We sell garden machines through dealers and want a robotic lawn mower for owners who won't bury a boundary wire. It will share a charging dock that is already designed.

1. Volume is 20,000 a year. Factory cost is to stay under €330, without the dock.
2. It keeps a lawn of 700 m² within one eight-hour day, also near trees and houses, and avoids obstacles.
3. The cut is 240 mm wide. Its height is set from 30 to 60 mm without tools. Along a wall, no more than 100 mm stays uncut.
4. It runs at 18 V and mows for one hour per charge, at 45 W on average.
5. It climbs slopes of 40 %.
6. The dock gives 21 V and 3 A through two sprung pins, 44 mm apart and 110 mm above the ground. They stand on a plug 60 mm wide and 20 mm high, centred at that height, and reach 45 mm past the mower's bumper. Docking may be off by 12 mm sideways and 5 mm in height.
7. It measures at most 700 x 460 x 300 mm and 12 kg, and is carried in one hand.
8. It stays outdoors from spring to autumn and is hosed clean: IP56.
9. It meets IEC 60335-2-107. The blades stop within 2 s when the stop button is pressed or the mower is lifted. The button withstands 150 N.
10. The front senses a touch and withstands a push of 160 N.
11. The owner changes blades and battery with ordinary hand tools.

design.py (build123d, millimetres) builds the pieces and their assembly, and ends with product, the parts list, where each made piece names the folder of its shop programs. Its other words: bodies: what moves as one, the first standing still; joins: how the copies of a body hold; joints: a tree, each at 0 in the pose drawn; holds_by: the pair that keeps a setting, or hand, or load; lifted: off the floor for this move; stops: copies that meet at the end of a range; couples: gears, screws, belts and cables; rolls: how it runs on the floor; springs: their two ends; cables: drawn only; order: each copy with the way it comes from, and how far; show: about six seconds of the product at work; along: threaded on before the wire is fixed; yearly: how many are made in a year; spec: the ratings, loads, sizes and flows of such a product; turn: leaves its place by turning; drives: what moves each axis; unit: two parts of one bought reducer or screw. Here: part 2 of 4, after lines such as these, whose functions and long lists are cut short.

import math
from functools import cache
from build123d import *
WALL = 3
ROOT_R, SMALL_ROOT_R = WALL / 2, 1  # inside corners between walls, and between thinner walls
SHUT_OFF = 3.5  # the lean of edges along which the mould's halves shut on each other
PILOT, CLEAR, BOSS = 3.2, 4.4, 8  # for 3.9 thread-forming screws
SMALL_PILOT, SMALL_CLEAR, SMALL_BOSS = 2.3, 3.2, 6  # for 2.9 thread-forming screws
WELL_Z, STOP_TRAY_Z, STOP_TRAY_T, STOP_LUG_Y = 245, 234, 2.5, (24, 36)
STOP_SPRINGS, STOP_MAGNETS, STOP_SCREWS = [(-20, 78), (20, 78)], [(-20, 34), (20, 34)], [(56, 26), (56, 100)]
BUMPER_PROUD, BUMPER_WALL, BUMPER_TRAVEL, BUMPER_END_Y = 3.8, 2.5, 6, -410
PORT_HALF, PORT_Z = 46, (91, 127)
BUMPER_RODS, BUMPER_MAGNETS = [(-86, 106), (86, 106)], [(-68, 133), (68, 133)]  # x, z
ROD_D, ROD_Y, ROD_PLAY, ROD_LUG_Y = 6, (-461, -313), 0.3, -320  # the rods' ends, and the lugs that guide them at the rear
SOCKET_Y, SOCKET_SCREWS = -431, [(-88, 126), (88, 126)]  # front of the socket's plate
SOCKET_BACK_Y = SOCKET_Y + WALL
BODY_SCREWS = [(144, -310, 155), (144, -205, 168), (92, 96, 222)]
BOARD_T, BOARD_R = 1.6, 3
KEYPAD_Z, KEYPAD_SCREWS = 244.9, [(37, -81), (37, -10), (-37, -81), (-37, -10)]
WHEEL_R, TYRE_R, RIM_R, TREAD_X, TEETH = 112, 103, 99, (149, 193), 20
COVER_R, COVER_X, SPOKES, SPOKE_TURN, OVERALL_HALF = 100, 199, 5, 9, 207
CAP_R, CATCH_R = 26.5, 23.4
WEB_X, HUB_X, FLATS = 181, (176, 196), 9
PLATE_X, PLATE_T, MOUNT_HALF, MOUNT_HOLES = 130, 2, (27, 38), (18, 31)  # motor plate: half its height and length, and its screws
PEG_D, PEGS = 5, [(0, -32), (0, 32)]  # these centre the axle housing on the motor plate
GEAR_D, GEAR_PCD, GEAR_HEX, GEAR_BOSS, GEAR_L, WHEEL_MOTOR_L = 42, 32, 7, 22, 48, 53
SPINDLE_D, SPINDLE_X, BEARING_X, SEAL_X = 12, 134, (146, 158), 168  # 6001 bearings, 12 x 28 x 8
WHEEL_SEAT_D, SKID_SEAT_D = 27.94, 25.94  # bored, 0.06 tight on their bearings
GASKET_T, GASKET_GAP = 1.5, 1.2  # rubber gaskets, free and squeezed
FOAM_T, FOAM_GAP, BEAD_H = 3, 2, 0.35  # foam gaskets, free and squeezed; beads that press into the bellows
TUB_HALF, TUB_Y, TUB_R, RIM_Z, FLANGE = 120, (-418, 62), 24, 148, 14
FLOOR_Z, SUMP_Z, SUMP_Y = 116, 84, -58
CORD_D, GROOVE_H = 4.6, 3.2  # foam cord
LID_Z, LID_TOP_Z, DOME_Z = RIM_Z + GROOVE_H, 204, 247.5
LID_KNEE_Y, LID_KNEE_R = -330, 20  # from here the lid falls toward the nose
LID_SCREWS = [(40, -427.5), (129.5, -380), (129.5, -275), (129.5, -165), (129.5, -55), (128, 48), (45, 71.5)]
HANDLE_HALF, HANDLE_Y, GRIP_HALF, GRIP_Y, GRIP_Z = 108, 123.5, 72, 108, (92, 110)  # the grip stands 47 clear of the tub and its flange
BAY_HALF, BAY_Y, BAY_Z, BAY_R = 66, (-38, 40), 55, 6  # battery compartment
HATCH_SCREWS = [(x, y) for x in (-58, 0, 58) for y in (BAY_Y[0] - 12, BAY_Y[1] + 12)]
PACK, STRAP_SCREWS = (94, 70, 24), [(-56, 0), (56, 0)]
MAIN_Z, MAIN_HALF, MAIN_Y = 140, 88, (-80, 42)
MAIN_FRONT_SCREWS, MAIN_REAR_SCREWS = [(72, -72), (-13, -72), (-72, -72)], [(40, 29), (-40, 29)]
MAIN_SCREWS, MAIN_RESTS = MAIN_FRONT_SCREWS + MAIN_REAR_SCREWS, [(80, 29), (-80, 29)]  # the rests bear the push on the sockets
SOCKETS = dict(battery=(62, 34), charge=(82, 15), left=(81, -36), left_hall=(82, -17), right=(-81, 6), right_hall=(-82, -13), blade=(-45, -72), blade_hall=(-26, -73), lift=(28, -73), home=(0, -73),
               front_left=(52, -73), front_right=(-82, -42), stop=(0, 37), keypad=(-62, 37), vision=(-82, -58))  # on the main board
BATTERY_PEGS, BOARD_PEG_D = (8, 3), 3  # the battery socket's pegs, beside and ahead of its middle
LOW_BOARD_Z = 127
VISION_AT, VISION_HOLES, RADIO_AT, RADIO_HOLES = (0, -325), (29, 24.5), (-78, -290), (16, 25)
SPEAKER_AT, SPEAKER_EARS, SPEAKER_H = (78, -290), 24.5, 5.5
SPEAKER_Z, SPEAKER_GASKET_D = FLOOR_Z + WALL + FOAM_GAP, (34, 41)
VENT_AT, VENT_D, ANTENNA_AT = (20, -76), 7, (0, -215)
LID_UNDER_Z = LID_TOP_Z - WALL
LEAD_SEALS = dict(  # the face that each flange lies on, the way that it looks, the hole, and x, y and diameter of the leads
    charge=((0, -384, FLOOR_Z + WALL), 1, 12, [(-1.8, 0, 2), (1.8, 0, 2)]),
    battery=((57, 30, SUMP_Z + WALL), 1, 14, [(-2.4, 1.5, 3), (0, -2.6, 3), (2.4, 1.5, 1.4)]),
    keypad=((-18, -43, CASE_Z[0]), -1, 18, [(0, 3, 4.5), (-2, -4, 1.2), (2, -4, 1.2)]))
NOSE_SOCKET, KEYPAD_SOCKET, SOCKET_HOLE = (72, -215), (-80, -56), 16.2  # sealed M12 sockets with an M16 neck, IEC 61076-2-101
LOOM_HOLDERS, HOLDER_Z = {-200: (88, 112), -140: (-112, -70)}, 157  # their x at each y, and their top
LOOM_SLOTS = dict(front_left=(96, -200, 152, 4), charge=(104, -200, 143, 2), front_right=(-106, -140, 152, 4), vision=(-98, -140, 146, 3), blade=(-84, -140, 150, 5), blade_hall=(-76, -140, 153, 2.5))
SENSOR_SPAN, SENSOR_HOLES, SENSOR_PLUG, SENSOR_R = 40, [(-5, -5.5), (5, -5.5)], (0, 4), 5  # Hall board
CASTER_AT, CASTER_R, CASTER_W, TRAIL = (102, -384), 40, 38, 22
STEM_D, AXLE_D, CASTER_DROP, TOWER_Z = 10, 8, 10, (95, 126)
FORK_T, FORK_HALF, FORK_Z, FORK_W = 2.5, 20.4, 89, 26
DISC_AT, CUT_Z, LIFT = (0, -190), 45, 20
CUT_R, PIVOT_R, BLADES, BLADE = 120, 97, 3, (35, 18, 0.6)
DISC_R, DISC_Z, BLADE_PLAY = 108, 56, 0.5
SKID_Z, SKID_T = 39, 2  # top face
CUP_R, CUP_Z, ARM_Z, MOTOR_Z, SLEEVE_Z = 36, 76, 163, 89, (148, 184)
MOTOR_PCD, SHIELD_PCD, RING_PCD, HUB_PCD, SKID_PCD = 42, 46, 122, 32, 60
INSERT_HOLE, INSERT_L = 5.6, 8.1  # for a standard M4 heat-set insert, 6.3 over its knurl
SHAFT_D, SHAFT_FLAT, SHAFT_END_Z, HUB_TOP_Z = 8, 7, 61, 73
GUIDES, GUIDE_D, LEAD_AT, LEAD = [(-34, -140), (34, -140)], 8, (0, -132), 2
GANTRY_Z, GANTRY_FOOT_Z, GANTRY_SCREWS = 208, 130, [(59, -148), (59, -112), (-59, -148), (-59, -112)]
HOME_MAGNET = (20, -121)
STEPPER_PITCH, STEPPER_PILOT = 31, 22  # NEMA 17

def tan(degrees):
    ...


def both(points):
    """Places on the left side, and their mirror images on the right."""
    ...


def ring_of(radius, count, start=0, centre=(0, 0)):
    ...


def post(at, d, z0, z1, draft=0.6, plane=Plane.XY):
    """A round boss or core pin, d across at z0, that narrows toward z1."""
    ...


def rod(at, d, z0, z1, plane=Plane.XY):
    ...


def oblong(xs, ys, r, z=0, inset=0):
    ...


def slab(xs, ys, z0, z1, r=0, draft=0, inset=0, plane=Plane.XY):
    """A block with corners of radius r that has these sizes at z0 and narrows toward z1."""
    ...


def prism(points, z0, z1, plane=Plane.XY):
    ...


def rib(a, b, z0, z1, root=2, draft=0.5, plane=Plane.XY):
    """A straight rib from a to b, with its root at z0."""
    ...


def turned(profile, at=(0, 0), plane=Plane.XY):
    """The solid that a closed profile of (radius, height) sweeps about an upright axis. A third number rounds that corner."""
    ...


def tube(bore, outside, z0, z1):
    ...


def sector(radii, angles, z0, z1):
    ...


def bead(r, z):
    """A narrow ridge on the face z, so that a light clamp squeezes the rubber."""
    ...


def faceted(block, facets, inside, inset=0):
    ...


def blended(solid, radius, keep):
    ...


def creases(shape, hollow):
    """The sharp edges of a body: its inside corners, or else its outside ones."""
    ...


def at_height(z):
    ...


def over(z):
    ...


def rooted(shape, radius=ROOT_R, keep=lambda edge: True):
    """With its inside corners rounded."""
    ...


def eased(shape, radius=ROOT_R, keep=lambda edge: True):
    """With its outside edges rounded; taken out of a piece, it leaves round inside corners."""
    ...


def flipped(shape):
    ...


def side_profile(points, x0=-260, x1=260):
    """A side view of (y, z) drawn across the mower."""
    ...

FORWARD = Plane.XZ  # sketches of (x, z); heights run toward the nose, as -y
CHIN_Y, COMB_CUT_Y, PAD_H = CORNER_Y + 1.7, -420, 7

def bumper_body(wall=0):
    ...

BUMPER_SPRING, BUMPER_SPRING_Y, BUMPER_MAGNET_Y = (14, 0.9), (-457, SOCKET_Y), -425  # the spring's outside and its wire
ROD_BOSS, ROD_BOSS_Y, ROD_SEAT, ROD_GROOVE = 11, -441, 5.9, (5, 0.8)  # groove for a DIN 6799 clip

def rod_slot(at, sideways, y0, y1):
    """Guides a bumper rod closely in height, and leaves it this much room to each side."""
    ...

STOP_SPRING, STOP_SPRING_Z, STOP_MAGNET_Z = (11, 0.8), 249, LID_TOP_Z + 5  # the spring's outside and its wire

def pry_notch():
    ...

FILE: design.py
def make_hub_cap():
    """Snaps behind the wheel cover's fingers by the bead on its skirt, whose back is a ramp, so that a blade in the notch prises it off."""
    seat, top, r = COVER_X - 2, OVERALL_HALF, CATCH_R
    with BuildPart() as cap:
        add(turned([(0, top), (19, top - 0.3), (22, top - 1.6), (CAP_R - 0.05, seat + 1.6), (CAP_R, seat), (r - 0.1, seat), (r - 0.1, seat - 2.1), (r + 0.5, seat - 2.7), (r - 0.5, seat - 5),
                    (r - 1.7, seat - 5), (r - 1.8, seat + 2, SMALL_ROOT_R), (20.4, top - 3.3, SMALL_ROOT_R), (18.4, top - 2.5), (0, top - 2.2)]))
        add(pry_notch(), mode=Mode.SUBTRACT)
    return cap.part


# ---------------------------------------------------------------- wheel drives, about z like the wheels; local x is up
MOUNT_SCREWS = [(u * MOUNT_HOLES[0], v * MOUNT_HOLES[1]) for u in (-1, 1) for v in (-1, 1)]
GEAR_SCREWS = ring_of(GEAR_PCD / 2, 4, 45)
COLLAR_D, PLATE_R = (GEAR_D + 2, 54), 7
MOTOR_GASKET_D = (GEAR_D + 0.2, COLLAR_D[1] - 1)  # self-adhesive; both are stuck to the motor plate
HOUSING_X = PLATE_X + PLATE_T


def make_motor_plate():
    with BuildPart() as plate:
        with BuildSketch():
            RectangleRounded(2 * MOUNT_HALF[0], 2 * MOUNT_HALF[1], PLATE_R)
        extrude(amount=PLATE_T)
        Hole((GEAR_BOSS + 0.1) / 2)
        with Locations(*GEAR_SCREWS, *MOUNT_SCREWS):
            Hole(CLEAR / 2)
        with Locations(*PEGS):
            Hole(PEG_D / 2)
    return plate.part


def make_motor_gasket():
    with BuildPart() as gasket:
        with BuildSketch():
            Circle(MOTOR_GASKET_D[1] / 2)
            Circle(MOTOR_GASKET_D[0] / 2, mode=Mode.SUBTRACT)
        extrude(amount=GASKET_T)
    return gasket.part


def make_axle_housing(stock=0):
    """stock: what the mould leaves in the two bearing seats."""
    face, first, second, end, seat = HOUSING_X + GASKET_GAP, BEARING_X[0], BEARING_X[1], SEAL_X + 7, WHEEL_SEAT_D / 2
    with BuildPart() as housing:
        flange = slab((-MOUNT_HALF[0] - 0.5, MOUNT_HALF[0] + 0.5), (-MOUNT_HALF[1], MOUNT_HALF[1]), face, face + 4, r=PLATE_R, draft=2)
        add(rooted(flange + turned([(0, face + 4), (25.5, face + 4), (17.8, first, WALL), (17.4, end), (0, end)])))
        add([post(at, 10, HOUSING_X, HOUSING_X + 6) for at in MOUNT_SCREWS])
        add([turned([(0, PLATE_X - 0.8), (PEG_D / 2 - 0.6, PLATE_X - 0.8), (PEG_D / 2 - 0.03, PLATE_X + 0.2), (PEG_D / 2 - 0.03, face + 1), (0, face + 1)], at) for at in PEGS])
        add([post(at, 2.4, face + 4, HOUSING_X - 1) for at in PEGS], mode=Mode.SUBTRACT)
        for a, b in zip(ring_of(16, 4), ring_of(26, 4)):  # ribs
            add(faceted(rib(a, b, face + 1, second + 2, 2.2), [[(*b, face + 4), (b[0] - b[1], b[1] + b[0], face + 4), (a[0] * 1.12, a[1] * 1.12, second + 2)]], (0, 0, face)))
        add(turned([(0, HOUSING_X), (22.1, HOUSING_X), (21.9, face + 3.8), (seat + 0.5, first - 1), (seat - stock, first + 2 * stock), (seat - 2 * stock, first + 8), (12.1, first + 8), (12, second - 2), (12.1, second),
                    (seat - 2 * stock, second), (seat - stock, SEAL_X - 0.5 - stock), (seat + 0.5, SEAL_X), (14.85, SEAL_X), (14.91, end - 1), (15.4, end), (0, end)]), mode=Mode.SUBTRACT)
        add([rod(at, CLEAR, HOUSING_X, HOUSING_X + 6) for at in MOUNT_SCREWS], mode=Mode.SUBTRACT)
    return housing.part


SPINDLE_END_X, SOCKET_DEPTH, WHEEL_THREAD = HUB_X[1] - 0.2, 10, 13  # the washer beds the hub in, and then stops on the spindle
SOCKET_HEX, SOCKET_MOUTH = GEAR_HEX + 0.2, 9.5  # the play takes up what the pegs leave; the mouth is a lead-in
SPINDLE_COLLAR, SPINDLE_GROOVE, GROOVE_X = 15, (11.5, 1.1), BEARING_X[1] + 8.15  # groove for a DIN 471 circlip


def make_spindle():
    r, collar, groove, end = SPINDLE_D / 2, SPINDLE_COLLAR / 2, GROOVE_X, SPINDLE_END_X
    root, wide = SPINDLE_GROOVE[0] / 2, SPINDLE_GROOVE[1]
    with BuildPart() as spindle:
        add(turned([(0, SPINDLE_X), (collar - 0.5, SPINDLE_X), (collar, SPINDLE_X + 0.5), (collar, BEARING_X[0]), (r, BEARING_X[0]), (r, groove), (root, groove), (root, groove + wide),
                    (r, groove + wide), (r, end - 1), (r - 0.6, end), (2.7, end), (2.5, end - 0.35), (0, end - 0.35)]))
        add([slab((-8, 8), (side * FLATS / 2, side * 8), HUB_X[0], end) for side in (1, -1)], mode=Mode.SUBTRACT)
        with BuildSketch(Plane.XY.offset(SPINDLE_X)):
            RegularPolygon(SOCKET_HEX / 2, 6, major_radius=False)
        extrude(amount=SOCKET_DEPTH, mode=Mode.SUBTRACT)
        add([rod((0, 0), SOCKET_HEX, SPINDLE_X, SPINDLE_X + SOCKET_DEPTH + 1), post((0, 0), SOCKET_MOUTH, SPINDLE_X, SPINDLE_X + 2, 45)], mode=Mode.SUBTRACT)
        add([rod((0, 0), 5, end, end - WHEEL_THREAD), rod((0, 0), 4.2, end, end - WHEEL_THREAD - 3)], mode=Mode.SUBTRACT)
    return spindle.part


# ---------------------------------------------------------------- chassis
def tub_outline(out, z0, z1, draft=0):
    return slab((-TUB_HALF, TUB_HALF), TUB_Y, z0, z1, r=TUB_R, draft=draft, inset=-out)


def tub_taper(out, z0, z1, draft):
    """The tub's outline, narrowing from z0 down to z1."""
    return Solid.extrude_taper(-Face(oblong((-TUB_HALF, TUB_HALF), TUB_Y, TUB_R, z0, -out)), (0, 0, z1 - z0), draft)


@cache
def tub_body(wall=0):
    top = RIM_Z + (10 if wall else 0)
    block = tub_taper((top - RIM_Z) * tan(1.5) - wall, top, SUMP_Z + wall, 1.5)
    block -= side_profile([(-500, 60), (-500, FLOOR_Z + wall), (SUMP_Y - 4 + wall, FLOOR_Z + wall), (SUMP_Y + wall, SUMP_Z + wall - 6), (SUMP_Y + wall, 60)])
    block = eased(rooted(block, ROOT_R + wall), 2 * WALL - wall, lambda edge: edge.center().Z < FLOOR_Z and abs(edge.center().X) < 1 and edge.center().Y < 0)
    return eased(block, ROOT_R + WALL - wall, lambda edge: edge.center().Z < top - 1)


def sensor_places():
    """Hall boards: over each caster's stem and toward the bumper's magnet, under the carriage, and under the stop button."""
    x, y = CASTER_AT
    dx, dy = SENSOR_SPAN / 2 * math.cos(math.radians(30)), SENSOR_SPAN / 4
    return [Location((x - dx, y - dy, 143), (0, 0, 30)), Location((dx - x, y - dy, 143), (0, 0, -30)),
            Location((0, HOME_MAGNET[1] + 4, LOW_BOARD_Z)), Location((0, STOP_MAGNETS[0][1], LID_UNDER_Z - 2.5), (0, 180, 0))]


def sensor_screws(place):
    return [tuple((place * Pos(*at)).position) for at in SENSOR_HOLES]


def corners(at, half):
    return [(at[0] + u * half[0], at[1] + v * half[1]) for u in (-1, 1) for v in (-1, 1)]


def low_board_screws():
    return corners(VISION_AT, VISION_HOLES) + corners(RADIO_AT, RADIO_HOLES)


RING_SCREWS = ring_of(RING_PCD / 2, 8, 22.5, DISC_AT)
GUIDE_Z = (FLOOR_Z + WALL, GANTRY_Z + 4)
CASTER_TOWER_D = 19.6
BRACE_T, BRACE_PITCH, BRACE_REAR_Y, BRACE_Z = 2.3, 8, -300, (96, 100)  # ribs under the floor, and their lower edge at the tower and at the walls
TUB_MOUNTS = [(v, WHEEL_R + u) for u, v in MOUNT_SCREWS]  # y, z


def body_towers():
    """Where the body is screwed on: x, y and the height of the tower's top."""
    return both([(x, y, z - PAD_H * (y < 0)) for x, y, z in BODY_SCREWS])


def tower_foot(y):
    return RIM_Z - 2 if y < 0 else GRIP_Z[1] - 1


def tower_bore(x, y, z, wider=0):
    low = tower_foot(y) - 6
    return post((x, y), 9.4 + wider + 2 * (z - WALL - low) * tan(1), low, z - WALL + wider / 2, 1)


def over_handle(wall=0):
    """All that lies over the handle, whose arms fall from the flange to the grip."""
    knee, sink = TUB_Y[1] + FLANGE + 2, 0.55 * wall
    room = side_profile([(30, RIM_Z - wall), (knee - sink, RIM_Z - wall), (GRIP_Y - sink, GRIP_Z[1] - wall), (200, GRIP_Z[1] - wall), (200, 160), (30, 160)])
    return blended(room, WALL + ROOT_R, lambda edge: abs(edge.center().X) < 1 and TUB_Y[1] < edge.center().Y < HANDLE_Y) if wall else room


def handle(wall=0):
    """The carrying handle or, with a wall, the channel that is cored out of it from below."""
    wide, narrow = (GRIP_Z[0] - 1, RIM_Z) if wall else (RIM_Z, GRIP_Z[0])
    bar = slab((-HANDLE_HALF, HANDLE_HALF), (40, HANDLE_Y), wide, narrow, r=16, draft=0.6, inset=wall)
    bar = bar.cut(slab((-GRIP_HALF, GRIP_HALF), (20, GRIP_Y), narrow, wide, r=12, draft=0.6, inset=-wall), over_handle(wall))
    return eased(bar, keep=over(GRIP_Z[0])) if wall else bar


def bay(wall=0):
    """The battery compartment, which hangs under the floor."""
    if wall:
        return eased(slab((-BAY_HALF, BAY_HALF), BAY_Y, BAY_Z - 1, SUMP_Z, r=BAY_R, draft=0.6, inset=-0.3), keep=at_height(SUMP_Z))
    return slab((-BAY_HALF, BAY_HALF), BAY_Y, SUMP_Z + 1, BAY_Z, r=BAY_R, draft=0.6, inset=-WALL - 0.5)


HATCH_Z = BAY_Z - FOAM_GAP
SPEAKER_SCREWS = ring_of(SPEAKER_EARS, 2, 90, SPEAKER_AT)


def speaker_holes():
    return [SPEAKER_AT, *ring_of(5, 6, 0, SPEAKER_AT), *ring_of(10, 10, 0, SPEAKER_AT), *ring_of(15, 14, 0, SPEAKER_AT)]


def seal_holes(*names):
    return [rod((x, y), hole, z, z - way * WALL) for (x, y, z), way, hole, leads in map(LEAD_SEALS.get, names)]


def lug_slot(at, front=ROD_LUG_Y - WALL):
    """Wide enough for the bumper to turn by a degree when a corner is struck, so that it can't bind."""
    return rod_slot(at, 2, front, ROD_LUG_Y + WALL)


def caster_braces():
    """Two pairs of ribs lead a blow on the left caster from its tower into the tub's walls."""
    (x, y), (low, high), r = CASTER_AT, BRACE_Z, CASTER_TOWER_D / 2 + 1
    offsets = (-BRACE_PITCH / 2, BRACE_PITCH / 2)
    runs = [((x + u, TUB_Y[0]), (x + u, BRACE_REAR_Y + 1)) for u in offsets] + [((x, y + v), (TUB_HALF, y + v)) for v in offsets]
    slopes = [[(0, y - r, low), (1, y - r, low), (0, TUB_Y[0], high)], [(0, y + r, low), (1, y + r, low), (0, BRACE_REAR_Y, FLOOR_Z)], [(x + r, 0, low), (x + r, 1, low), (TUB_HALF, 0, high)]]
    return [faceted(rib(*run, FLOOR_Z + 2 * WALL, low, BRACE_T), slopes, (x, y, RIM_Z)) & tub_taper(-0.3, RIM_Z, FORK_Z, 1.5) for run in runs]


def make_tub():
    floor, seat = FLOOR_Z + WALL, HATCH_Z
    with BuildPart() as tub:
        flange = tub_taper(FLANGE, RIM_Z, RIM_Z - WALL, 2) + tub_taper(FLANGE - WALL * tan(2), RIM_Z - WALL, RIM_Z - WALL - 0.3, 88.6)  # drafted for the slides too
        arms = [slab((x - math.copysign(20, x), x + math.copysign(9, x)), (y - 9, y + 9), RIM_Z, RIM_Z - WALL, r=5, draft=2) for x, y, z in body_towers() if y < 0]
        towers = [post((x, y), 14.4 + 2 * (z - tower_foot(y) - 2) * tan(1), tower_foot(y), z, 1) for x, y, z in body_towers() if z > RIM_Z]
        collars = [post((0, WHEEL_R), COLLAR_D[1] + 0.3, side * 115, side * (PLATE_X - GASKET_GAP), 1, Plane.YZ) for side in (1, -1)]  # for the wheel drives
        add(rooted(tub_body() + (handle().fuse(*towers) - handle(WALL)), SMALL_ROOT_R, lambda edge: abs((edge @ 1 - edge @ 0).Z) > 30))
        legs = [post(at, CASTER_TOWER_D, floor - 1, TOWER_Z[0]) for at in both([CASTER_AT])]  # the casters' towers, under the floor
        add([rooted(tub_body().fuse(flange, bay(), *collars, *legs)), *arms, tub_outline(5, RIM_Z - 1, LID_Z, 1)])
        add([half for brace in caster_braces() for half in (brace, flipped(brace))])
        add([post(at, BOSS + 0.3, RIM_Z - 1, RIM_Z - 10) + post(at, BOSS, RIM_Z - 1, LID_Z) for at in both(LID_SCREWS)])
        for side in (1, -1):  # bosses for the wheel drives and the charging socket
            add([post(at, BOSS + 0.6, side * 117, side * PLATE_X, 1, Plane.YZ) for at in TUB_MOUNTS])
        add([post(at, BOSS + 0.6, 416, -SOCKET_BACK_Y, 1, FORWARD) for at in SOCKET_SCREWS])
        add([rib((x - 9, ROD_LUG_Y), (x + 9, ROD_LUG_Y), FLOOR_Z + 1, z - 7, WALL) - lug_slot((x, z)) for x, z in BUMPER_RODS])
        add([post(at, 8.8, SUMP_Z + 1, seat) for at in HATCH_SCREWS] + [rib((x, y), (x, y - math.copysign(10.5, y)), SUMP_Z + 1, BAY_Z + 2, 2.2) for x, y in HATCH_SCREWS])
        add([tub_body(WALL), bay(WALL), tub_outline(3.4, RIM_Z, LID_Z + 1, -1) - tub_outline(-1.4, RIM_Z, LID_Z + 1, 1)], mode=Mode.SUBTRACT)
        # on the floor
        features = [post(at, CASTER_TOWER_D, floor - 1, TOWER_Z[1]) for at in both([CASTER_AT])]
        features += [post(DISC_AT, 2 * CUP_R + 11, floor - 1, floor + 6)]
        features += [post(at, 13.4, floor - 1, SLEEVE_Z[0] - LIFT) for at in GUIDES]
        features += [post(at, BOSS + 0.4, floor - 1, GANTRY_FOOT_Z) for at in GANTRY_SCREWS] + [post(at, BOSS, floor - 1, floor + 8.5) for at in RING_SCREWS]
        small = [(x, y, LOW_BOARD_Z) for x, y in low_board_screws()] + [at for place in sensor_places()[:3] for at in sensor_screws(place)] + [(*at, MAIN_Z) for at in MAIN_FRONT_SCREWS]
        small += [(*at, SPEAKER_Z + SPEAKER_H) for at in SPEAKER_SCREWS]
        features += [post((x, y), SMALL_BOSS + 2 * (z - floor) * tan(0.6), floor - 1, z) for x, y, z in small]
        features += [post(at, 11.4, SUMP_Z + 1, MAIN_Z - 10, 1.2) + post(at, SMALL_BOSS + 0.3, MAIN_Z - 11, MAIN_Z) for at in MAIN_REAR_SCREWS + MAIN_RESTS]
        features += [post(at, BOSS, SUMP_Z + 1, SUMP_Z - PACK[2]) for at in STRAP_SCREWS]
        features += [rib((-117.5, y), (117.5, y), floor - 1, floor + 5) for y in (-362, -250, -90)] + [rib((side * x, -362), (side * x, -90), floor - 1, floor + 5) for side in (1, -1) for x in (107,)]
        features += [rib((x, -56), (x, 58), SUMP_Z + 2, SUMP_Z + 6) for x in (-90, 0, 90)]
        features += [rib((side * (PACK[0] / 2 + 0.1), y), (side * (BAY_HALF + 1), y), SUMP_Z + 1, SUMP_Z - 12) for side in (1, -1) for y in (-22, 16)]  # these nest the battery
        features += [rib((x, math.copysign(PACK[1] / 2 + 0.1, y)), (x, y + math.copysign(1, y)), SUMP_Z + 1, SUMP_Z - 12) for x in (-30, 30) for y in BAY_Y]
        add(features + [rib((x0, y), (x1, y), floor - 1, HOLDER_Z, 2.6) for y, (x0, x1) in LOOM_HOLDERS.items()])
        holes = [turned([(0, 90), (6.4, 90), (6.4, TOWER_Z[0]), (6, TOWER_Z[0] + 0.5), (6, TOWER_Z[0] + 9.5), (5.45, TOWER_Z[0] + 9.5), (5.25, TOWER_Z[1] - 9.5), (6, TOWER_Z[1] - 9.5),
                         (6, TOWER_Z[1] - 0.5), (6.4, TOWER_Z[1]), (0, TOWER_Z[1])], at) for at in both([CASTER_AT])]
        holes += [post(DISC_AT, 2 * CUP_R + 6, FLOOR_Z, floor + 7, 1), rod(VENT_AT, VENT_D, FLOOR_Z, floor)]
        holes += [rod(at, 2.6, FLOOR_Z, floor) for at in speaker_holes()] + seal_holes("charge", "battery")
        holes += [slab((x - d / 2, x + d / 2), (y - 3, y + 3), z - d / 2 - 1.2, HOLDER_Z + 1, draft=-0.5) for x, y, z, d in LOOM_SLOTS.values()]
        holes += [post(at, GUIDE_D + 0.2, floor + 9, floor, 0.5) for at in GUIDES]
        holes += [post(at, PILOT, GANTRY_FOOT_Z, floor - 0.5) for at in GANTRY_SCREWS] + [post(at, PILOT, FLOOR_Z, floor + 6.5) for at in RING_SCREWS]
        holes += [post((x, y), SMALL_PILOT, z, max(floor - 1.2, z - 20), 0.5) for x, y, z in small]
        holes += [shape for at in MAIN_REAR_SCREWS + MAIN_RESTS for shape in (post(at, SMALL_PILOT, MAIN_Z, MAIN_Z - 9.5), post(at, 6.6, SUMP_Z, MAIN_Z - 12, 1.2))]
        holes += [post(at, PILOT, LID_Z, RIM_Z - 8) for at in both(LID_SCREWS)] + [post(at, PILOT, SUMP_Z - PACK[2], SUMP_Z, 0.5) for at in STRAP_SCREWS]
        holes += [rod(at, 4, seat, seat + 5.5) + post(at, 3.6, seat + 5, SUMP_Z, 0.5) for at in HATCH_SCREWS]
        holes += [tower_bore(x, y, z) + rod((x, y), CLEAR, z - 4, z + 1) for x, y, z in body_towers()]
        for side in (1, -1):
            holes += [post((0, WHEEL_R), COLLAR_D[0], side * PLATE_X, side * 112, 1, Plane.YZ), *[post(at, PILOT, side * PLATE_X, side * 118.3, plane=Plane.YZ) for at in TUB_MOUNTS]]
        add(holes + [post(at, PILOT, -SOCKET_BACK_Y, 417, plane=FORWARD) for at in SOCKET_SCREWS], mode=Mode.SUBTRACT)
    return tub.part


def make_lid_seal():
    path = oblong((-TUB_HALF, TUB_HALF), TUB_Y, TUB_R, inset=-1)
    with BuildPart() as seal:
        with BuildSketch(Plane(path @ 0, z_dir=path % 0)):
            Circle(CORD_D / 2)
        sweep(path=path)
    return seal.part


def lid_body(wall=0):
    foot = LID_Z - wall
    shell = tub_outline(wall * (tan(4) - 1), foot, LID_TOP_Z - wall, 4)
    shell = faceted(shell, [[(0, -418, 172), (9, -418, 172), (0, LID_KNEE_Y, LID_TOP_Z)]], (0, 0, 160), wall)
    shell = blended(shell, LID_KNEE_R - wall, lambda edge: abs(edge.center().Y - LID_KNEE_Y) < WALL and abs(edge.center().X) < 1)
    shell = eased(shell, ROOT_R + WALL - wall, lambda edge: edge.center().Z > foot + 1)
    dome = slab((-63, 63), (-165, -94), LID_TOP_Z - 5, DOME_Z - wall, r=12, draft=4, inset=wall)
    dome = dome.fillet(7 - wall, dome.faces().sort_by(Axis.Z)[-1].edges())
    return rooted(shell + dome, ROOT_R + wall)


ANTENNA_SCREWS, ANTENNA_Z, ANTENNA_GASKET_D = ring_of(30, 3, 90, ANTENNA_AT), LID_TOP_Z + FOAM_GAP, (76, 88)


def make_lid():
    under = LID_UNDER_Z
    with BuildPart() as lid:
        add(rooted(lid_body() + tub_outline(FLANGE, LID_Z, LID_Z + WALL, 2)))
        add(lid_body(WALL), mode=Mode.SUBTRACT)
        add([rib((-114.5, y), (114.5, y), under + 1, under - 5) for y in (-318, -80, 0)])
        for x, y, z in sensor_screws(sensor_places()[3]):
            add([post((x, y), SMALL_BOSS + 0.2, under + 1, z), post((x, y), SMALL_BOSS + 0.2, under + 1, z + 10.5)])
            add(post((x, y), SMALL_PILOT, z, z + 8.7), mode=Mode.SUBTRACT)
        add([post(at, BOSS, under + 1, ANTENNA_Z) for at in ANTENNA_SCREWS])
        holes = [rod(at, CLEAR, LID_Z, LID_Z + WALL) for at in both(LID_SCREWS)] + [rod(at, 3.4, under, ANTENNA_Z) for at in ANTENNA_SCREWS]
        add([*holes, *[rod(at, SOCKET_HOLE, under, LID_TOP_Z) for at in (NOSE_SOCKET, KEYPAD_SOCKET)], rod(ANTENNA_AT, 12, under, LID_TOP_Z)], mode=Mode.SUBTRACT)
    return lid.part


def foam_ring(inner, outer):
    with BuildPart() as gasket:
        with BuildSketch():
            Circle(outer / 2)
            Circle(inner / 2, mode=Mode.SUBTRACT)
        extrude(amount=FOAM_T)
    return gasket.part


def make_antenna_gasket():
    return foam_ring(*ANTENNA_GASKET_D)


def make_speaker_gasket():
    return foam_ring(*SPEAKER_GASKET_D)


def lead_seal(name):
    """A rubber plug whose flange lies on z = 0. It is threaded onto its leads before their plugs are crimped on, and the smaller plug passes the seal's hole.

    It is a twelfth larger than that hole, which closes it on the leads."""
    at, way, hole, leads = LEAD_SEALS[name]
    r, end = hole / 2 + hole / 24, -WALL - 4
    with BuildPart() as seal:
        add(turned([(0, 2), (r + 1.2, 2), (r + 1.8, 0), (r, 0), (r, -WALL), (r + 0.3, -WALL - 0.4), (r - 1.5, end), (0, end)]))
        add([rod((x, way * y), d, end, 2) for x, y, d in leads], mode=Mode.SUBTRACT)
    return seal.part


def make_charge_seal():
    return lead_seal("charge")


def make_battery_seal():
    return lead_seal("battery")


def make_keypad_seal():
    return lead_seal("keypad")


def make_hatch():
    top, xs, ys = HATCH_Z, (-BAY_HALF - 6, BAY_HALF + 6), (BAY_Y[0] - 17.5, BAY_Y[1] + 17.5)
    with BuildPart() as hatch:
        add(slab(xs, ys, top, top - WALL - 4, r=9, draft=1))
        add(slab(xs, ys, top - WALL - 4, top - WALL, r=9, draft=1, inset=2.1), mode=Mode.SUBTRACT)  # leaves a stiffening rim
        add(slab((-BAY_HALF, BAY_HALF), BAY_Y, top - 1, top + 4.3, r=BAY_R, draft=2, inset=0.2) - slab((-BAY_HALF, BAY_HALF), BAY_Y, top + 5, top, r=BAY_R, draft=2, inset=1.8))  # spigot
        add([rib((-BAY_HALF + 1, y), (BAY_HALF - 1, y), top - 1, top + 3) for y in (-20, 20)])
        add([rod(at, 3.4, top, top - WALL) for at in HATCH_SCREWS], mode=Mode.SUBTRACT)
    return hatch.part


HATCH_GASKET_W = 3.8


def make_hatch_gasket():
    with BuildPart() as gasket:
        add(slab((-BAY_HALF, BAY_HALF), BAY_Y, 0, FOAM_T, r=BAY_R, inset=-HATCH_GASKET_W))
        add(slab((-BAY_HALF, BAY_HALF), BAY_Y, 0, FOAM_T, r=BAY_R), mode=Mode.SUBTRACT)
    return gasket.part


STRAP, STRAP_R = (124, 16, 1), 3


def make_battery_strap():
    with BuildPart() as strap:
        with BuildSketch():
            RectangleRounded(*STRAP[:2], STRAP_R)
        extrude(amount=STRAP[2])
        with Locations(*STRAP_SCREWS):
            Hole(CLEAR / 2)
    return strap.part


CONTACT_XS, CONTACT_W, CONTACT_Z, CONTACT_T, CONTACT_SCREW_Z, TAB = (-22, 22), 36, (101, 133.5), 0.8, 130, (6.3, 14)  # the screws lie behind the port's upper lip; tab for a 6.3 mm flat receptacle
CONTACT_R, CONTACT_BEND_R = 2, 1
MOUTH_Y, TUNNEL_Z = -461, (PORT_Z[0] - 4.6, CONTACT_Z[1] + 3.4)


def tunnel(wall=0):
    xs = (-PORT_HALF - 4.6, PORT_HALF + 4.6)
    if wall:
        return eased(slab(xs, TUNNEL_Z, -MOUTH_Y + 1, -SOCKET_Y, r=8, draft=0.6, inset=2.2, plane=FORWARD), SMALL_ROOT_R, lambda edge: edge.center().Y > MOUTH_Y)
    return slab(xs, TUNNEL_Z, -SOCKET_Y - WALL, -MOUTH_Y, r=8, draft=0.6, inset=-0.5, plane=FORWARD)


def bumper_stops():
    """Four teeth on the tunnel's mouth meet the bumper's wall at the end of its travel."""
    teeth = [rib((side * 30, z), (side * 36, z), -MOUTH_Y - 1, 470, 1.8, plane=FORWARD) for side in (1, -1) for z in (TUNNEL_Z[0] + 1.15, TUNNEL_Z[1] - 1.15)]
    return [tooth & bumper_body(BUMPER_WALL).moved(Pos(0, BUMPER_TRAVEL, 0)) for tooth in teeth]


def make_charging_socket():
    front, back, sleeve = -SOCKET_Y, -SOCKET_BACK_Y, -ROD_BOSS_Y - BUMPER_TRAVEL - 0.5
    with BuildPart() as socket:
        add([slab((-97, 97), (97.8, 134), back, front, r=6, draft=2, plane=FORWARD), tunnel(), *bumper_stops()])
        add([post(at, ROD_BOSS + 0.4, front - 1, sleeve, plane=FORWARD) for at in BUMPER_RODS])
        add([rib((side * 50, 116), (side * 96, 116), front - 1, front + 9, plane=FORWARD) for side in (1, -1)])
        add([rib((x, FLOOR_Z + 1), (x, 133), back + 1, -TUB_Y[0] - 0.2, 2.4, plane=FORWARD) for x in (-42, -33, 33, 42)])  # these pass a collision on to the tub
        add([post((x, CONTACT_SCREW_Z), SMALL_BOSS + 0.2, back + 1, back - 7, plane=FORWARD) for x in CONTACT_XS])
        holes = [rod_slot(at, sideways, -sleeve, -back) for at, sideways in zip(BUMPER_RODS, (0.6, 0))]  # the left rod places the bumper sideways
        holes += [slab((x - 8, x + 8), (z - 8, z + 8), back, front, r=6, plane=FORWARD) for x, z in BUMPER_MAGNETS]
        holes += [rod(at, CLEAR, back, front, FORWARD) for at in SOCKET_SCREWS] + [post((x, CONTACT_SCREW_Z), SMALL_PILOT, front, back - 7, plane=FORWARD) for x in CONTACT_XS]
        holes += [slab((x - 3.5, x + 3.5), (CONTACT_Z[0] - 2.6, CONTACT_Z[0] + 0.4), back, front, plane=FORWARD) for x in CONTACT_XS]
        add([tunnel(WALL), *holes], mode=Mode.SUBTRACT)
    return socket.part


def make_charging_contact():
    """Lies on z = 0 with its screw on the origin; the tab is bent down at its lower edge."""
    low, high = (z - CONTACT_SCREW_Z for z in CONTACT_Z)
    t, r = CONTACT_T, CONTACT_BEND_R
    with BuildPart() as contact:
        with BuildSketch():
            with Locations((0, (low + 1 + high) / 2)):
                RectangleRounded(CONTACT_W, high - low - 1, CONTACT_R)
            Circle(SMALL_CLEAR / 2, mode=Mode.SUBTRACT)
        extrude(amount=t)
        with BuildSketch(Plane.YZ):
            with BuildLine():
                FilletPolyline((low + 1.5, t / 2), (low - r - t / 2, t / 2), (low - r - t / 2, -TAB[1]), radius=r + t / 2)
            trace(line_width=t)
        extrude(amount=TAB[0] / 2, both=True)
    return contact.part


SINK = (49.6, 40, 3, 15, 9, 1.6)  # width, length, base, height, fins, their thickness


def sink_section():
    width, length, base, high, fins, thick = SINK
    edges = [width / 2 - k * (width - thick) / (fins - 1) for k in range(fins)]
    comb = [point for x in edges for point in ((x, base), (x, high), (x - thick, high), (x - thick, base))]
    return [(-width / 2, 0), (width / 2, 0), *comb[1:-1]]


def make_heat_sink():
    with BuildPart() as sink:
        with BuildSketch(Plane.XZ):
            Polygon(*sink_section(), align=None)
        extrude(amount=SINK[1] / 2, both=True)
    return sink.part


def bare_board(xs, ys, holes, r=BOARD_R, pegs=()):
    with BuildPart() as board:
        add(slab(xs, ys, 0, BOARD_T, r=r))
        with Locations(*holes):
            Hole(SMALL_CLEAR / 2)
        for at in pegs:
            add(rod(at, BOARD_PEG_D, 0, BOARD_T), mode=Mode.SUBTRACT)
    return board.part

MAIN_OUTLINE, KEYPAD_OUTLINE, SENSOR_OUTLINE = ((-MAIN_HALF, MAIN_HALF), MAIN_Y), ((-42, 42), (-86, -3)), ((-24, 24), (-10, 10))


def make_main_board():
    return bare_board(*MAIN_OUTLINE, MAIN_SCREWS, pegs=[(SOCKETS["battery"][0] + side * BATTERY_PEGS[0], SOCKETS["battery"][1] - BATTERY_PEGS[1]) for side in (1, -1)])


def make_keypad_board():
    return bare_board(*KEYPAD_OUTLINE, KEYPAD_SCREWS)


def make_hall_board():
    return bare_board(*SENSOR_OUTLINE, SENSOR_HOLES, SENSOR_R)


# ---------------------------------------------------------------- casters, about the stem; the wheel trails toward +y
STEM_TOP_Z, STEM_END_Z, STEM_CLIP_Z = 139.5, 78.5, TOWER_Z[1] + 1 + CASTER_DROP
STEM_R, COLLAR_R, STEM_THREAD_Z, STEM_GROOVE = STEM_D / 2 - 0.02, 7.5, FORK_Z + 1, (9.6, 1.1)  # groove for a DIN 471 circlip


def stem_top(r):
    """The chamfer, and the pocket for the magnet."""
    return [(r, STEM_TOP_Z - 0.8), (r - 0.4, STEM_TOP_Z), (3.05, STEM_TOP_Z), (3.05, STEM_TOP_Z - 3), (0, STEM_TOP_Z - 3)]


def make_caster_stem():
    r, collar, shoulder = STEM_R, TOWER_Z[0] - 1, FORK_Z + FORK_T
    root, clip_top = STEM_GROOVE[0] / 2, STEM_CLIP_Z + STEM_GROOVE[1]
    with BuildPart() as stem:
        add(turned([(0, STEM_END_Z), (3.2, STEM_END_Z), (4, STEM_END_Z + 0.8), (4, shoulder), (COLLAR_R, shoulder), (COLLAR_R, collar), (r, collar),
                    (r, STEM_CLIP_Z), (root, STEM_CLIP_Z), (root, clip_top), (r, clip_top), *stem_top(r)]))
    return stem.part


FORK_EYE_R, FORK_DROP, FORK_HOLE, FORK_BEND_R = 10, 9, 8.1, 4


def make_caster_fork():
    top, half = FORK_Z + FORK_T, FORK_W / 2
    with BuildPart() as fork:
        with BuildSketch(Plane.XZ):
            with BuildLine():
                reach = FORK_HALF + FORK_T / 2
                FilletPolyline((-reach, 0), (-reach, top - FORK_T / 2), (reach, top - FORK_T / 2), (reach, 0), radius=FORK_BEND_R + FORK_T / 2)
            trace(line_width=FORK_T)
        extrude(amount=50, both=True)
        with BuildSketch(Plane.YZ):
            Polygon(*fork_leg(), (half, top), (-half, top), align=None)
            with Locations((TRAIL, CASTER_R)):
                Circle(FORK_EYE_R)
                Circle(FORK_HOLE / 2, mode=Mode.SUBTRACT)
        extrude(amount=40, both=True, mode=Mode.INTERSECT)
        add(rod((0, 0), FORK_HOLE, FORK_Z, top), mode=Mode.SUBTRACT)
    return fork.part


def fork_leg():
    """From the crown's front edge, tangent to the eye on both sides, and back to the crown: (y, z)."""
    def touch(y, side):
        dy, dz = y - TRAIL, FORK_Z - FORK_DROP - CASTER_R
        turn = math.atan2(dz, dy) + side * math.acos(FORK_EYE_R / math.hypot(dy, dz))
        return TRAIL + FORK_EYE_R * math.cos(turn), CASTER_R + FORK_EYE_R * math.sin(turn)
    half = FORK_W / 2
    return [(-half, FORK_Z - FORK_DROP), touch(-half, 1), touch(half, -1), (half, FORK_Z - FORK_DROP)]


AXLE_GRIP, AXLE_GROOVE = 2 * (FORK_HALF + FORK_T) + 0.6, (7.6, 0.9)  # groove for a DIN 471 circlip


def axle_profile():
    r = AXLE_D / 2 - 0.03
    return [(0, -2.4), (5.1, -2.4), (5.5, -2), (5.5, 0), (r, 0), (r, AXLE_GRIP + 2.2), (r - 0.5, AXLE_GRIP + 2.7), (0, AXLE_GRIP + 2.7)]


def make_caster_axle():
    with BuildPart() as axle:
        add(turned(axle_profile()))
        add(tube(AXLE_GROOVE[0], AXLE_D + 1, AXLE_GRIP, AXLE_GRIP + AXLE_GROOVE[1]), mode=Mode.SUBTRACT)
    return axle.part


def caster_dome(wall=0):
    half = CASTER_W / 2
    drum = post((0, 0), 2 * (CASTER_R - wall), -bool(wall), half - wall, 2)
    return drum.fillet(14 - wall, drum.faces().sort_by(Axis.Z)[-1].edges())


def make_caster_half():
    """Two of these, each with a peg in the other's socket, are welded into a wheel."""
    half = CASTER_W / 2
    with BuildPart() as shell:
        add(caster_dome())
        add(caster_dome(WALL), mode=Mode.SUBTRACT)
        add([post((0, 0), 15.4, half - 1, 0), post((-22, 0), 7, half - 1, 0), post((22, 0), 3.8, half - 1, 0)])
        add([rib(a, b, half - 1, 0.5, 1.8) & caster_dome(1) for a, b in zip(ring_of(6.5, 6, 30), ring_of(CASTER_R, 6, 30))])
        add(post((22, 0), 3, 0, -3))
        add([post((-22, 0), 3.1, 0, half - WALL, 0.5), turned([(0, 0), (4.6, 0), (4.4, half - 9.5), (5, half - 9.5), (5, half - 2.5), (5.25, half), (0, half)])], mode=Mode.SUBTRACT)
    return shell.part


# ---------------------------------------------------------------- cutter and lift; round pieces are built about the disc's axis
MOTOR_SCREWS, SHIELD_SCREWS = ring_of(MOTOR_PCD / 2, 4, 45), ring_of(SHIELD_PCD / 2, 4)
HUB_SCREWS, SKID_SCREWS, PIVOTS = ring_of(HUB_PCD / 2, 3, 90), ring_of(SKID_PCD / 2, 6, 30), ring_of(PIVOT_R, BLADES, 30)
PIVOT_Z = CUT_Z + BLADE[2] + BLADE_PLAY
SHIELD_Z, RING_Z, HOME_MAGNET_Z = CUP_Z - GASKET_T, FLOOR_Z - GASKET_T, SLEEVE_Z[0] + 5
BUSH_SEAT_R, BUSH_SUNK = 5.97, 1.3  # the guide bushes lie behind their retaining rings


def from_disc(at):
    return at[0] - DISC_AT[0], at[1] - DISC_AT[1]


NUT_SCREWS = [(x, from_disc(LEAD_AT)[1]) for x in (-8, 8)]


def cup_body(wall=0):
    top = ARM_Z + WALL + wall
    body = post((0, 0), 2 * (CUP_R - wall + (top - CUP_Z) * tan(0.7)) - 1, top, CUP_Z + wall, 0.7)
    return eased(body, keep=at_height(CUP_Z + wall)) if wall else body  # the outside stays flat to its edge, for the bellows


def make_motor_cup():
    floor, top, guides, lead, magnet = CUP_Z + WALL, ARM_Z + WALL, [from_disc(at) for at in GUIDES], from_disc(LEAD_AT), from_disc(HOME_MAGNET)
    (low, high), r, deep = SLEEVE_Z, BUSH_SEAT_R, BUSH_SUNK + 8
    with BuildPart() as cup:
        arm = slab((-44.5, 44.5), (14, 76), top, ARM_Z, r=8, draft=2).fuse(*[post(at, 17.4, ARM_Z + 1, z) for at in guides for z in SLEEVE_Z])
        add([rooted(cup_body() + rooted(arm), keep=at_height(ARM_Z)), post(magnet, SMALL_BOSS + 1, ARM_Z + 1, HOME_MAGNET_Z + 3)])
        add([rib(at, (at[0] * 0.55, at[1] * 0.55), ARM_Z + 1, low + 1, 2.4) for at in guides] + [rib((-30, 45), (30, 45), ARM_Z + 1, top + 10, 2.4)])
        add([post(lead, 14.6, top - 1, top + 6), *[post(at, SMALL_BOSS, top - 1, top + 6) for at in NUT_SCREWS]])
        add(cup_body(WALL), mode=Mode.SUBTRACT)
        add([post((0, 0), 30, floor - 1, MOTOR_Z), *[post(at, BOSS, floor - 1, MOTOR_Z - 1) for at in SHIELD_SCREWS]])
        fillet(creases(cup.part, True).filter_by(at_height(floor)), SMALL_ROOT_R)
        add([post(at, 13.4, floor - 1, MOTOR_Z) for at in MOTOR_SCREWS])
        holes = [turned([(0, CUP_Z), (11.4, CUP_Z), (10.9, CUP_Z + 0.6), (10.85, CUP_Z + 7.3), (6, CUP_Z + 7.3), (6, MOTOR_Z - 3), (11.05, MOTOR_Z - 3), (11.15, MOTOR_Z), (0, MOTOR_Z)])]
        holes += [post(at, 8.8, CUP_Z, MOTOR_Z - WALL) + rod(at, CLEAR, MOTOR_Z - 4, MOTOR_Z) for at in MOTOR_SCREWS] + [post(at, PILOT, CUP_Z, MOTOR_Z - 3) for at in SHIELD_SCREWS]
        holes += [turned([(0, low), (6.4, low), (r, low + 0.5), (r, low + deep), (5.4, low + deep), (5.2, high - deep), (r, high - deep), (r, high - 0.5), (6.4, high), (0, high)], at) for at in guides]
        holes += [post(lead, 10.6, ARM_Z, top + 6), *[post(at, SMALL_PILOT, ARM_Z, top + 6) for at in NUT_SCREWS]]
        holes += [post(magnet, SMALL_PILOT, HOME_MAGNET_Z + 3, ARM_Z + 0.5)]
        add(holes, mode=Mode.SUBTRACT)
    return cup.part


def gantry_body(wall=0):
    body = slab((-50, 50), (-190, -99), GANTRY_FOOT_Z - wall, GANTRY_Z - wall, r=8, draft=1.2, inset=wall - 1 - wall * tan(1.2))
    return eased(body, ROOT_R + WALL - wall, at_height(GANTRY_Z - wall))


GANTRY_FRONT_Y = -157.5  # at its top


def gantry_front():
    edge = [(GANTRY_FRONT_Y + (z - GANTRY_Z) * tan(SHUT_OFF), z) for z in (GANTRY_FOOT_Z, GANTRY_Z + 1)]
    return side_profile([*edge, (-220, GANTRY_Z + 1), (-220, GANTRY_FOOT_Z)])


def lead_notch():
    """Lets the home sensor's lead out of the lift frame."""
    return slab((-8, 8), (-108, -90), GANTRY_FOOT_Z - 1, GANTRY_FOOT_Z + 20, draft=3)


def make_lift_frame():
    with BuildPart() as gantry:
        add(rooted(gantry_body() + slab((-66, 66), (-195, -96), GANTRY_FOOT_Z, GANTRY_FOOT_Z + WALL, r=6, draft=2)))
        add([faceted(rib((side * 48, -130), (side * 65, -130), GANTRY_FOOT_Z + 1, 195, 2.4), [[(side * 65, 0, 134), (side * 65, 9, 134), (side * 49, 0, 194)]], (0, 0, 130)) for side in (1, -1)])
        add([post(at, 13.2, GANTRY_Z - 1, GUIDE_Z[1] + 2.5) for at in GUIDES])
        add([gantry_body(WALL), gantry_front()], mode=Mode.SUBTRACT)
        add([post(at, 13.2, GANTRY_Z - 1, SLEEVE_Z[1] + LIFT) for at in GUIDES])  # the carriage's upper stops
        fillet(creases(gantry.part, True).filter_by(over(GANTRY_Z - WALL - 1)), SMALL_ROOT_R)
        holes = [post(at, GUIDE_D + 0.2, SLEEVE_Z[1] + LIFT, GUIDE_Z[1], 0.5) for at in GUIDES] + [rod(at, CLEAR, GANTRY_FOOT_Z, GANTRY_FOOT_Z + WALL) for at in GANTRY_SCREWS]
        holes += [rod(at, 3.4, GANTRY_Z - WALL, GANTRY_Z) for at in corners(LEAD_AT, (STEPPER_PITCH / 2,) * 2)] + [rod(LEAD_AT, STEPPER_PILOT + 0.2, GANTRY_Z - WALL, GANTRY_Z)]
        add([*holes, lead_notch()], mode=Mode.SUBTRACT)
    return gantry.part


GUIDE_L, GUIDE_R, GUIDE_CHAMFER = GUIDE_Z[1] - GUIDE_Z[0] - 0.4, GUIDE_D / 2 - 0.02, 0.6


def make_lift_guide():
    with BuildPart() as guide:
        Cylinder(GUIDE_R, GUIDE_L, align=(Align.CENTER, Align.CENTER, Align.MIN))
        chamfer(guide.edges().filter_by(GeomType.CIRCLE), GUIDE_CHAMFER)
    return guide.part


def bellows_line():
    """The middle of the bellows' wall, from the lip under the cup to the flange under the tub."""
    low, high = CUP_Z - GASKET_T / 2, FLOOR_Z - GASKET_T / 2
    folds = [(49.5 if k % 2 else 39.5, low + (high - low) * k / 7) for k in range(8)]
    return [(29, low), *folds, (56, high)]


def make_bellows():
    with BuildPart() as bellows:
        with BuildSketch(Plane.XZ):
            with BuildLine():
                FilletPolyline(*bellows_line(), radius=1.4)
            trace(line_width=GASKET_T)
        revolve(axis=Axis.Z)
    return bellows.part


def make_bellows_ring():
    top = RING_Z
    with BuildPart() as ring:
        add(turned([(51.5, top), (66.4, top), (66.35, top - WALL), (51.7, top - WALL)]))
        add([turned([(56.6, top - 1), (56.7, FLOOR_Z), (58, FLOOR_Z), (58.1, top - 1)]), bead(54, top)])
        for at in map(from_disc, RING_SCREWS):
            add(post(at, BOSS, top - 1, FLOOR_Z))
            add(rod(at, CLEAR, top - WALL, FLOOR_Z), mode=Mode.SUBTRACT)
    return ring.part


SHIELD_R, SHIELD_RIM_Z, SHIELD_SLOTS = 128, 42, 36


def shield_body(wall=0):
    corner = [WALL] if wall else []
    return turned([(0, SHIELD_RIM_Z - wall), (SHIELD_R - wall, SHIELD_RIM_Z - wall), (SHIELD_R - 1 - wall, 58 - wall * 0.6, *corner), (SHIELD_R - 5 - wall * 0.6, 62 - wall, *corner),
                   (54, SHIELD_Z - wall), (0, SHIELD_Z - wall)])


def shield_slots():
    slot = prism([(-5.5, SHIELD_RIM_Z - 2), (5.5, SHIELD_RIM_Z - 2), (4, 53), (-4, 53)], SHIELD_R - 8, SHIELD_R + 4, FORWARD)
    return [slot.rotate(Axis.Z, 360 / SHIELD_SLOTS * k) for k in range(-6, 7)]


def make_blade_shield():
    with BuildPart() as shield:
        add([shield_body(), bead(31.5, SHIELD_Z)])
        add([shield_body(2.6), *shield_slots(), rod((0, 0), 24, 60, 80)], mode=Mode.SUBTRACT)
        for k in range(8):  # ribs on its back
            add(faceted(rib((56, 0), (122, 0), 55, SHIELD_Z + 1, 2.2), [[(54, 0, SHIELD_Z), (54, 9, SHIELD_Z), (122, 0, 68)]], (0, 0, 0)).cut(shield_body(1)).rotate(Axis.Z, 45 * k + 22.5))
        for at in SHIELD_SCREWS:
            add(post(at, 9, SHIELD_Z - 1, CUP_Z))
            add(rod(at, CLEAR, 60, CUP_Z), mode=Mode.SUBTRACT)
    return shield.part


HUB_FLANGE = (44, DISC_Z + WALL, DISC_Z + WALL + 6)  # diameter, underside, top
HUB_STEPS = ((10, SKID_Z + 0.3, SKID_Z + 8), 14, 22)  # seat of the 6000 bearing with its ends; spigot; boss
HUB_BORE, HUB_D = 4.5, (SHAFT_D + 0.04, SHAFT_FLAT + 0.04)


def d_shape(d, flat, z0, z1):
    return rod((0, 0), d, z0, z1) & slab((-d, flat - d / 2), (-d, d), z0, z1)


def make_disc_hub():
    d, under, top = HUB_FLANGE
    (seat, end, shoulder), spigot, boss = HUB_STEPS
    with BuildPart() as hub:
        add(turned([(0, end), (seat / 2 - 0.5, end), (seat / 2, end + 0.5), (seat / 2, shoulder), (spigot / 2, shoulder), (spigot / 2, under), (d / 2, under), (d / 2, top - 0.5), (d / 2 - 0.5, top),
                    (boss / 2, top), (boss / 2, HUB_TOP_Z - 0.5), (boss / 2 - 0.5, HUB_TOP_Z), (0, HUB_TOP_Z)]))
        add([d_shape(*HUB_D, SHAFT_END_Z, HUB_TOP_Z), rod((0, 0), HUB_BORE, SKID_Z, HUB_TOP_Z), *[rod(at, 4, under, top) for at in HUB_SCREWS]], mode=Mode.SUBTRACT)
    return hub.part


def make_blade_disc():
    rim = PIVOT_Z + 0.4
    with BuildPart() as disc:
        add(turned([(7.1, DISC_Z), (34, DISC_Z), (80, rim), (DISC_R, rim), (DISC_R - 0.2, rim + 6), (DISC_R - 2.4, rim + 6), (DISC_R - 2.6, rim + WALL), (80.3, rim + WALL), (34.3, DISC_Z + WALL), (7.1, DISC_Z + WALL)]))
        for at in PIVOTS:
            add([post(at, 12.6, rim + 1, PIVOT_Z + 10), post(at, 13, rim + 1, PIVOT_Z)])
            add(rod(at, INSERT_HOLE, PIVOT_Z, PIVOT_Z + INSERT_L + 1) + post(at, 4.6, PIVOT_Z + INSERT_L, PIVOT_Z + 10), mode=Mode.SUBTRACT)
        add([rod(at, CLEAR, DISC_Z, DISC_Z + WALL) for at in HUB_SCREWS], mode=Mode.SUBTRACT)
    return disc.part


BLADE_REACH, BLADE_HOLE, BEVEL = math.sqrt(CUT_R ** 2 - (BLADE[1] / 2) ** 2) - PIVOT_R, 6.3, 20


def make_blade():
    """Pivot on the origin, tip toward +x; both long edges are ground."""
    length, width, t = BLADE
    land = t / tan(BEVEL)
    with BuildPart() as blade:
        with BuildSketch(Plane.YZ.offset(BLADE_REACH - length)):
            Polygon((-width / 2, 0), (width / 2, 0), (width / 2 - land, t), (land - width / 2, t), align=None)
        extrude(amount=length)
        Hole(BLADE_HOLE / 2)
    return blade.part


BLADE_SCREW = dict(head=9, high=2.4, shoulder=6, grip=BLADE[2] + BLADE_PLAY, thread=7, neck=3.1, relief=1, socket=2.5, deep=1.8)


def make_blade_screw():
    """M4 shoulder screw; the head bears on z = 0 and the shank points to -z."""
    s = BLADE_SCREW
    end = -s["grip"] - s["thread"]
    with BuildPart() as screw:
        add(turned([(0, s["high"]), (s["head"] / 2 - 1, s["high"]), (s["head"] / 2, s["high"] - 1), (s["head"] / 2, 0), (s["shoulder"] / 2, 0), (s["shoulder"] / 2, -s["grip"]), (2, -s["grip"]), (2, end), (0, end)]))
        add(tube(s["neck"], 5, -s["grip"] - s["relief"], -s["grip"]), mode=Mode.SUBTRACT)
        with BuildSketch(Plane.XY.offset(s["high"])):
            RegularPolygon(s["socket"] / 2, 6, major_radius=False)
        extrude(amount=-s["deep"], mode=Mode.SUBTRACT)
    return screw.part


SKID_FLANGE = 72  # backs the plate when it rides over a hump
SKID_HOLES, SKID_WINDOWS = (21, 13), ring_of(PIVOT_R, BLADES, 90)  # for the central screw, and over the blade screws


def make_skid_plate():
    with BuildPart() as plate:
        Cylinder(DISC_R, SKID_T, align=(Align.CENTER, Align.CENTER, Align.MIN))
        Hole(SKID_HOLES[0] / 2)
        with Locations(*SKID_WINDOWS):
            Hole(SKID_HOLES[1] / 2)
        with Locations(*SKID_SCREWS):
            Hole(SMALL_CLEAR / 2)
    return plate.part


def make_skid_hub(stock=0):
    """stock: what the mould leaves in the bearing seat."""
    top, seat = SKID_Z + 10.2, SKID_SEAT_D / 2
    with BuildPart() as hub:
        add([rooted(post((0, 0), 31.4, SKID_Z, top) + post((0, 0), SKID_FLANGE, SKID_Z, SKID_Z + WALL)), *[post(at, SMALL_BOSS + 0.4, SKID_Z, top) for at in SKID_SCREWS]])
        add([rib(a, b, SKID_Z + 1, top - 1, 2.2) for a, b in zip(ring_of(14.5, 6, 30), ring_of(SKID_FLANGE / 2 - 0.5, 6, 30))])
        add([turned([(0, SKID_Z), (seat + 0.5, SKID_Z), (seat - stock, SKID_Z + 0.5 + stock), (seat - 2 * stock, SKID_Z + 8), (10.5, SKID_Z + 8), (10.5, top), (0, top)]), *[post(at, SMALL_PILOT, SKID_Z, top) for at in SKID_SCREWS]], mode=Mode.SUBTRACT)
    return hub.part


def coil_spring(outside, wire, length):
    """The room that the coils take"""
    with BuildPart() as spring:
        add(rod((0, 0), outside, 0, length) - rod((0, 0), outside - 2 * wire, 0, length))
    return spring.part


def make_bumper_spring():
    return coil_spring(*BUMPER_SPRING, BUMPER_SPRING_Y[1] - BUMPER_SPRING_Y[0])


def make_stop_spring():
    return coil_spring(*STOP_SPRING, STOP_SPRING_Z - STOP_TRAY_Z)


# ---------------------------------------------------------------- bought parts, to their catalogue sizes
def hexagon(across, z0, z1):
    return prism(ring_of(across / math.sqrt(3), 6), z0, z1)


def tapping_screw(d, length):
    r, head, high = d / 2, 0.95 * d, 0.83 * d
    body = turned([(0, -length), (0.1 * d, -length), (r, 0.8 * d - length), (r, 0), (head, 0), (head, 0.58 * high), (0.66 * head, high), (0, high)])
    return body - hexagon(0.7 * d, high, 0.4 * high)


def button_screw(d, length):
    head, high = {3: (5.7, 1.65), 4: (7.6, 2.2), 5: (9.5, 2.75)}[d]
    body = turned([(0, -length), (0.39 * d, -length), (d / 2, 0.12 * d - length), (d / 2, 0), (head / 2, 0), (head / 2, 0.15 * high), (0.42 * head, 0.55 * high), (0.24 * head, high), (0, high)])
    return body - hexagon(0.62 * d, high, 0.4 * high)


def flanged_bush(bore, outside, length, flange):
    return tube(bore, outside, 1 - length, 0) + tube(bore, flange, 0, 1)


def circlip(groove, t, lug, back, gap):
    inner = groove / 2
    ring = rod((0, 0.2 * back), 2 * inner + 1.6 * back, 0, t) + (slab((-gap / 2 - 3, gap / 2 + 3), (-inner - lug, -0.6 * inner), 0, t) & rod((0, 0), 2 * (inner + lug), 0, t))
    return ring.cut(rod((0, 0), groove, 0, t), slab((-gap / 2, gap / 2), (-20, 0), 0, t), *[rod((side * (gap / 2 + 1.5), 0.9 - inner - lug * 0.7), 1.2, 0, t) for side in (1, -1)])


def e_clip():
    """DIN 6799, for a groove of 5; it opens toward -y."""
    return tube(5, 11, 0, 0.7).cut(prism([(-2.05, 0), (2.05, 0), (2.05, -6), (-2.05, -6)], 0, 0.7), sector((2, 3.9), (-30, 65), 0, 0.7), sector((2, 3.9), (115, 210), 0, 0.7))


PLUG_SEAT, PLUG_TURN, PLUG_ARM, SOCKET_TAIL = -4.5, 26, 29, 19


def panel_socket():
    """M12, A-coded; the flange lies on z = 0, over its sealing ring. Shell, insert and contacts are one"""
    return turned([(0, -SOCKET_TAIL), (4, -SOCKET_TAIL), (4, -15), (8, -15), (8, 0), (10, 0), (10, 3.6), (9.6, 4), (6, 4), (6, -5), (4.2, -5), (4.2, 3.5), (0, 3.5)])


def socket_nut():
    return hexagon(19, 0, 3) - rod((0, 0), 16, 0, 3)


def cable_plug():
    """M12, angled; the end of its threaded ring is on z = 0, and the lead leaves toward +x. Ring and body are one"""
    neck = turned([(4.35, 0), (5.6, 0), (6, 0.4), (6, 8.5), (10, 8.5), (10, 14), (9.5, 14), (9.5, PLUG_TURN + 7), (7, PLUG_TURN + 9.5), (0, PLUG_TURN + 9.5), (0, 9), (4.35, 9)])
    return neck + rod((0, PLUG_TURN), 17.4, 0, PLUG_ARM, Plane.YZ)


def shaft_seal(bore, outside, width=7):
    """Air side on z = 0; the lip is drawn as it lies on its shaft."""
    r, big = bore / 2, outside / 2
    return turned([(big - 0.4, 0), (big, 0.7), (big, width - 0.7), (big - 0.4, width), (big - 1.4, width), (big - 1.4, 2), (r + 2.1, 2), (r + 2.5, 5.6), (r + 1.6, 6.6), (r, 5.6), (r, 4), (r + 1.4, 2), (r + 1.5, 0)])


def stem_cap():
    """Drawn stretched over the caster's tower; its open end is on z = 0."""
    return turned([(9.5, 0), (10.7, 0), (10.7, 21), (9.5, 22.2), (0, 22.2), (0, 21), (9, 21), (9.5, 20.5)])


def lock_nut():
    return (hexagon(13, 0, 6.8) + turned([(0, 6.8), (6.1, 6.8), (5.2, 9.2), (0, 9.2)])) - rod((0, 0), 8, 0, 9.2)


def vent():
    return turned([(0, 3), (5.5, 3), (6, 2.4), (6, 0), (VENT_D / 2, 0), (VENT_D / 2, -WALL), (VENT_D / 2 + 0.35, -WALL), (3, -5), (2.5, -5), (2.5, 0), (2, 0), (2, 1.5), (0, 1.5)])


def gearmotor_case():
    """Planetary reducer, brushless motor and Hall cap; the front face is on z = 0."""
    end = -GEAR_L - WHEEL_MOTOR_L
    case = turned([(0, end), (19, end), (20.5, end + 1.5), (20.5, end + 9), (20.9, end + 9), (20.9, -GEAR_L - 1), (20, -GEAR_L - 1), (20, -GEAR_L), (GEAR_D / 2, -GEAR_L), (GEAR_D / 2, 0),
                   (GEAR_BOSS / 2, 0), (GEAR_BOSS / 2, 2), (4.1, 2), (4.1, -10), (0, -10)])
    return case.cut(*[rod(at, 4, 0, -8) for at in GEAR_SCREWS])


def gearmotor_shaft():
    return rod((0, 0), 8.1, -9.9, 3) + hexagon(GEAR_HEX, 3, SPINDLE_X + SOCKET_DEPTH - 1 - PLATE_X)


BLADE_MOTOR = (57, 55)
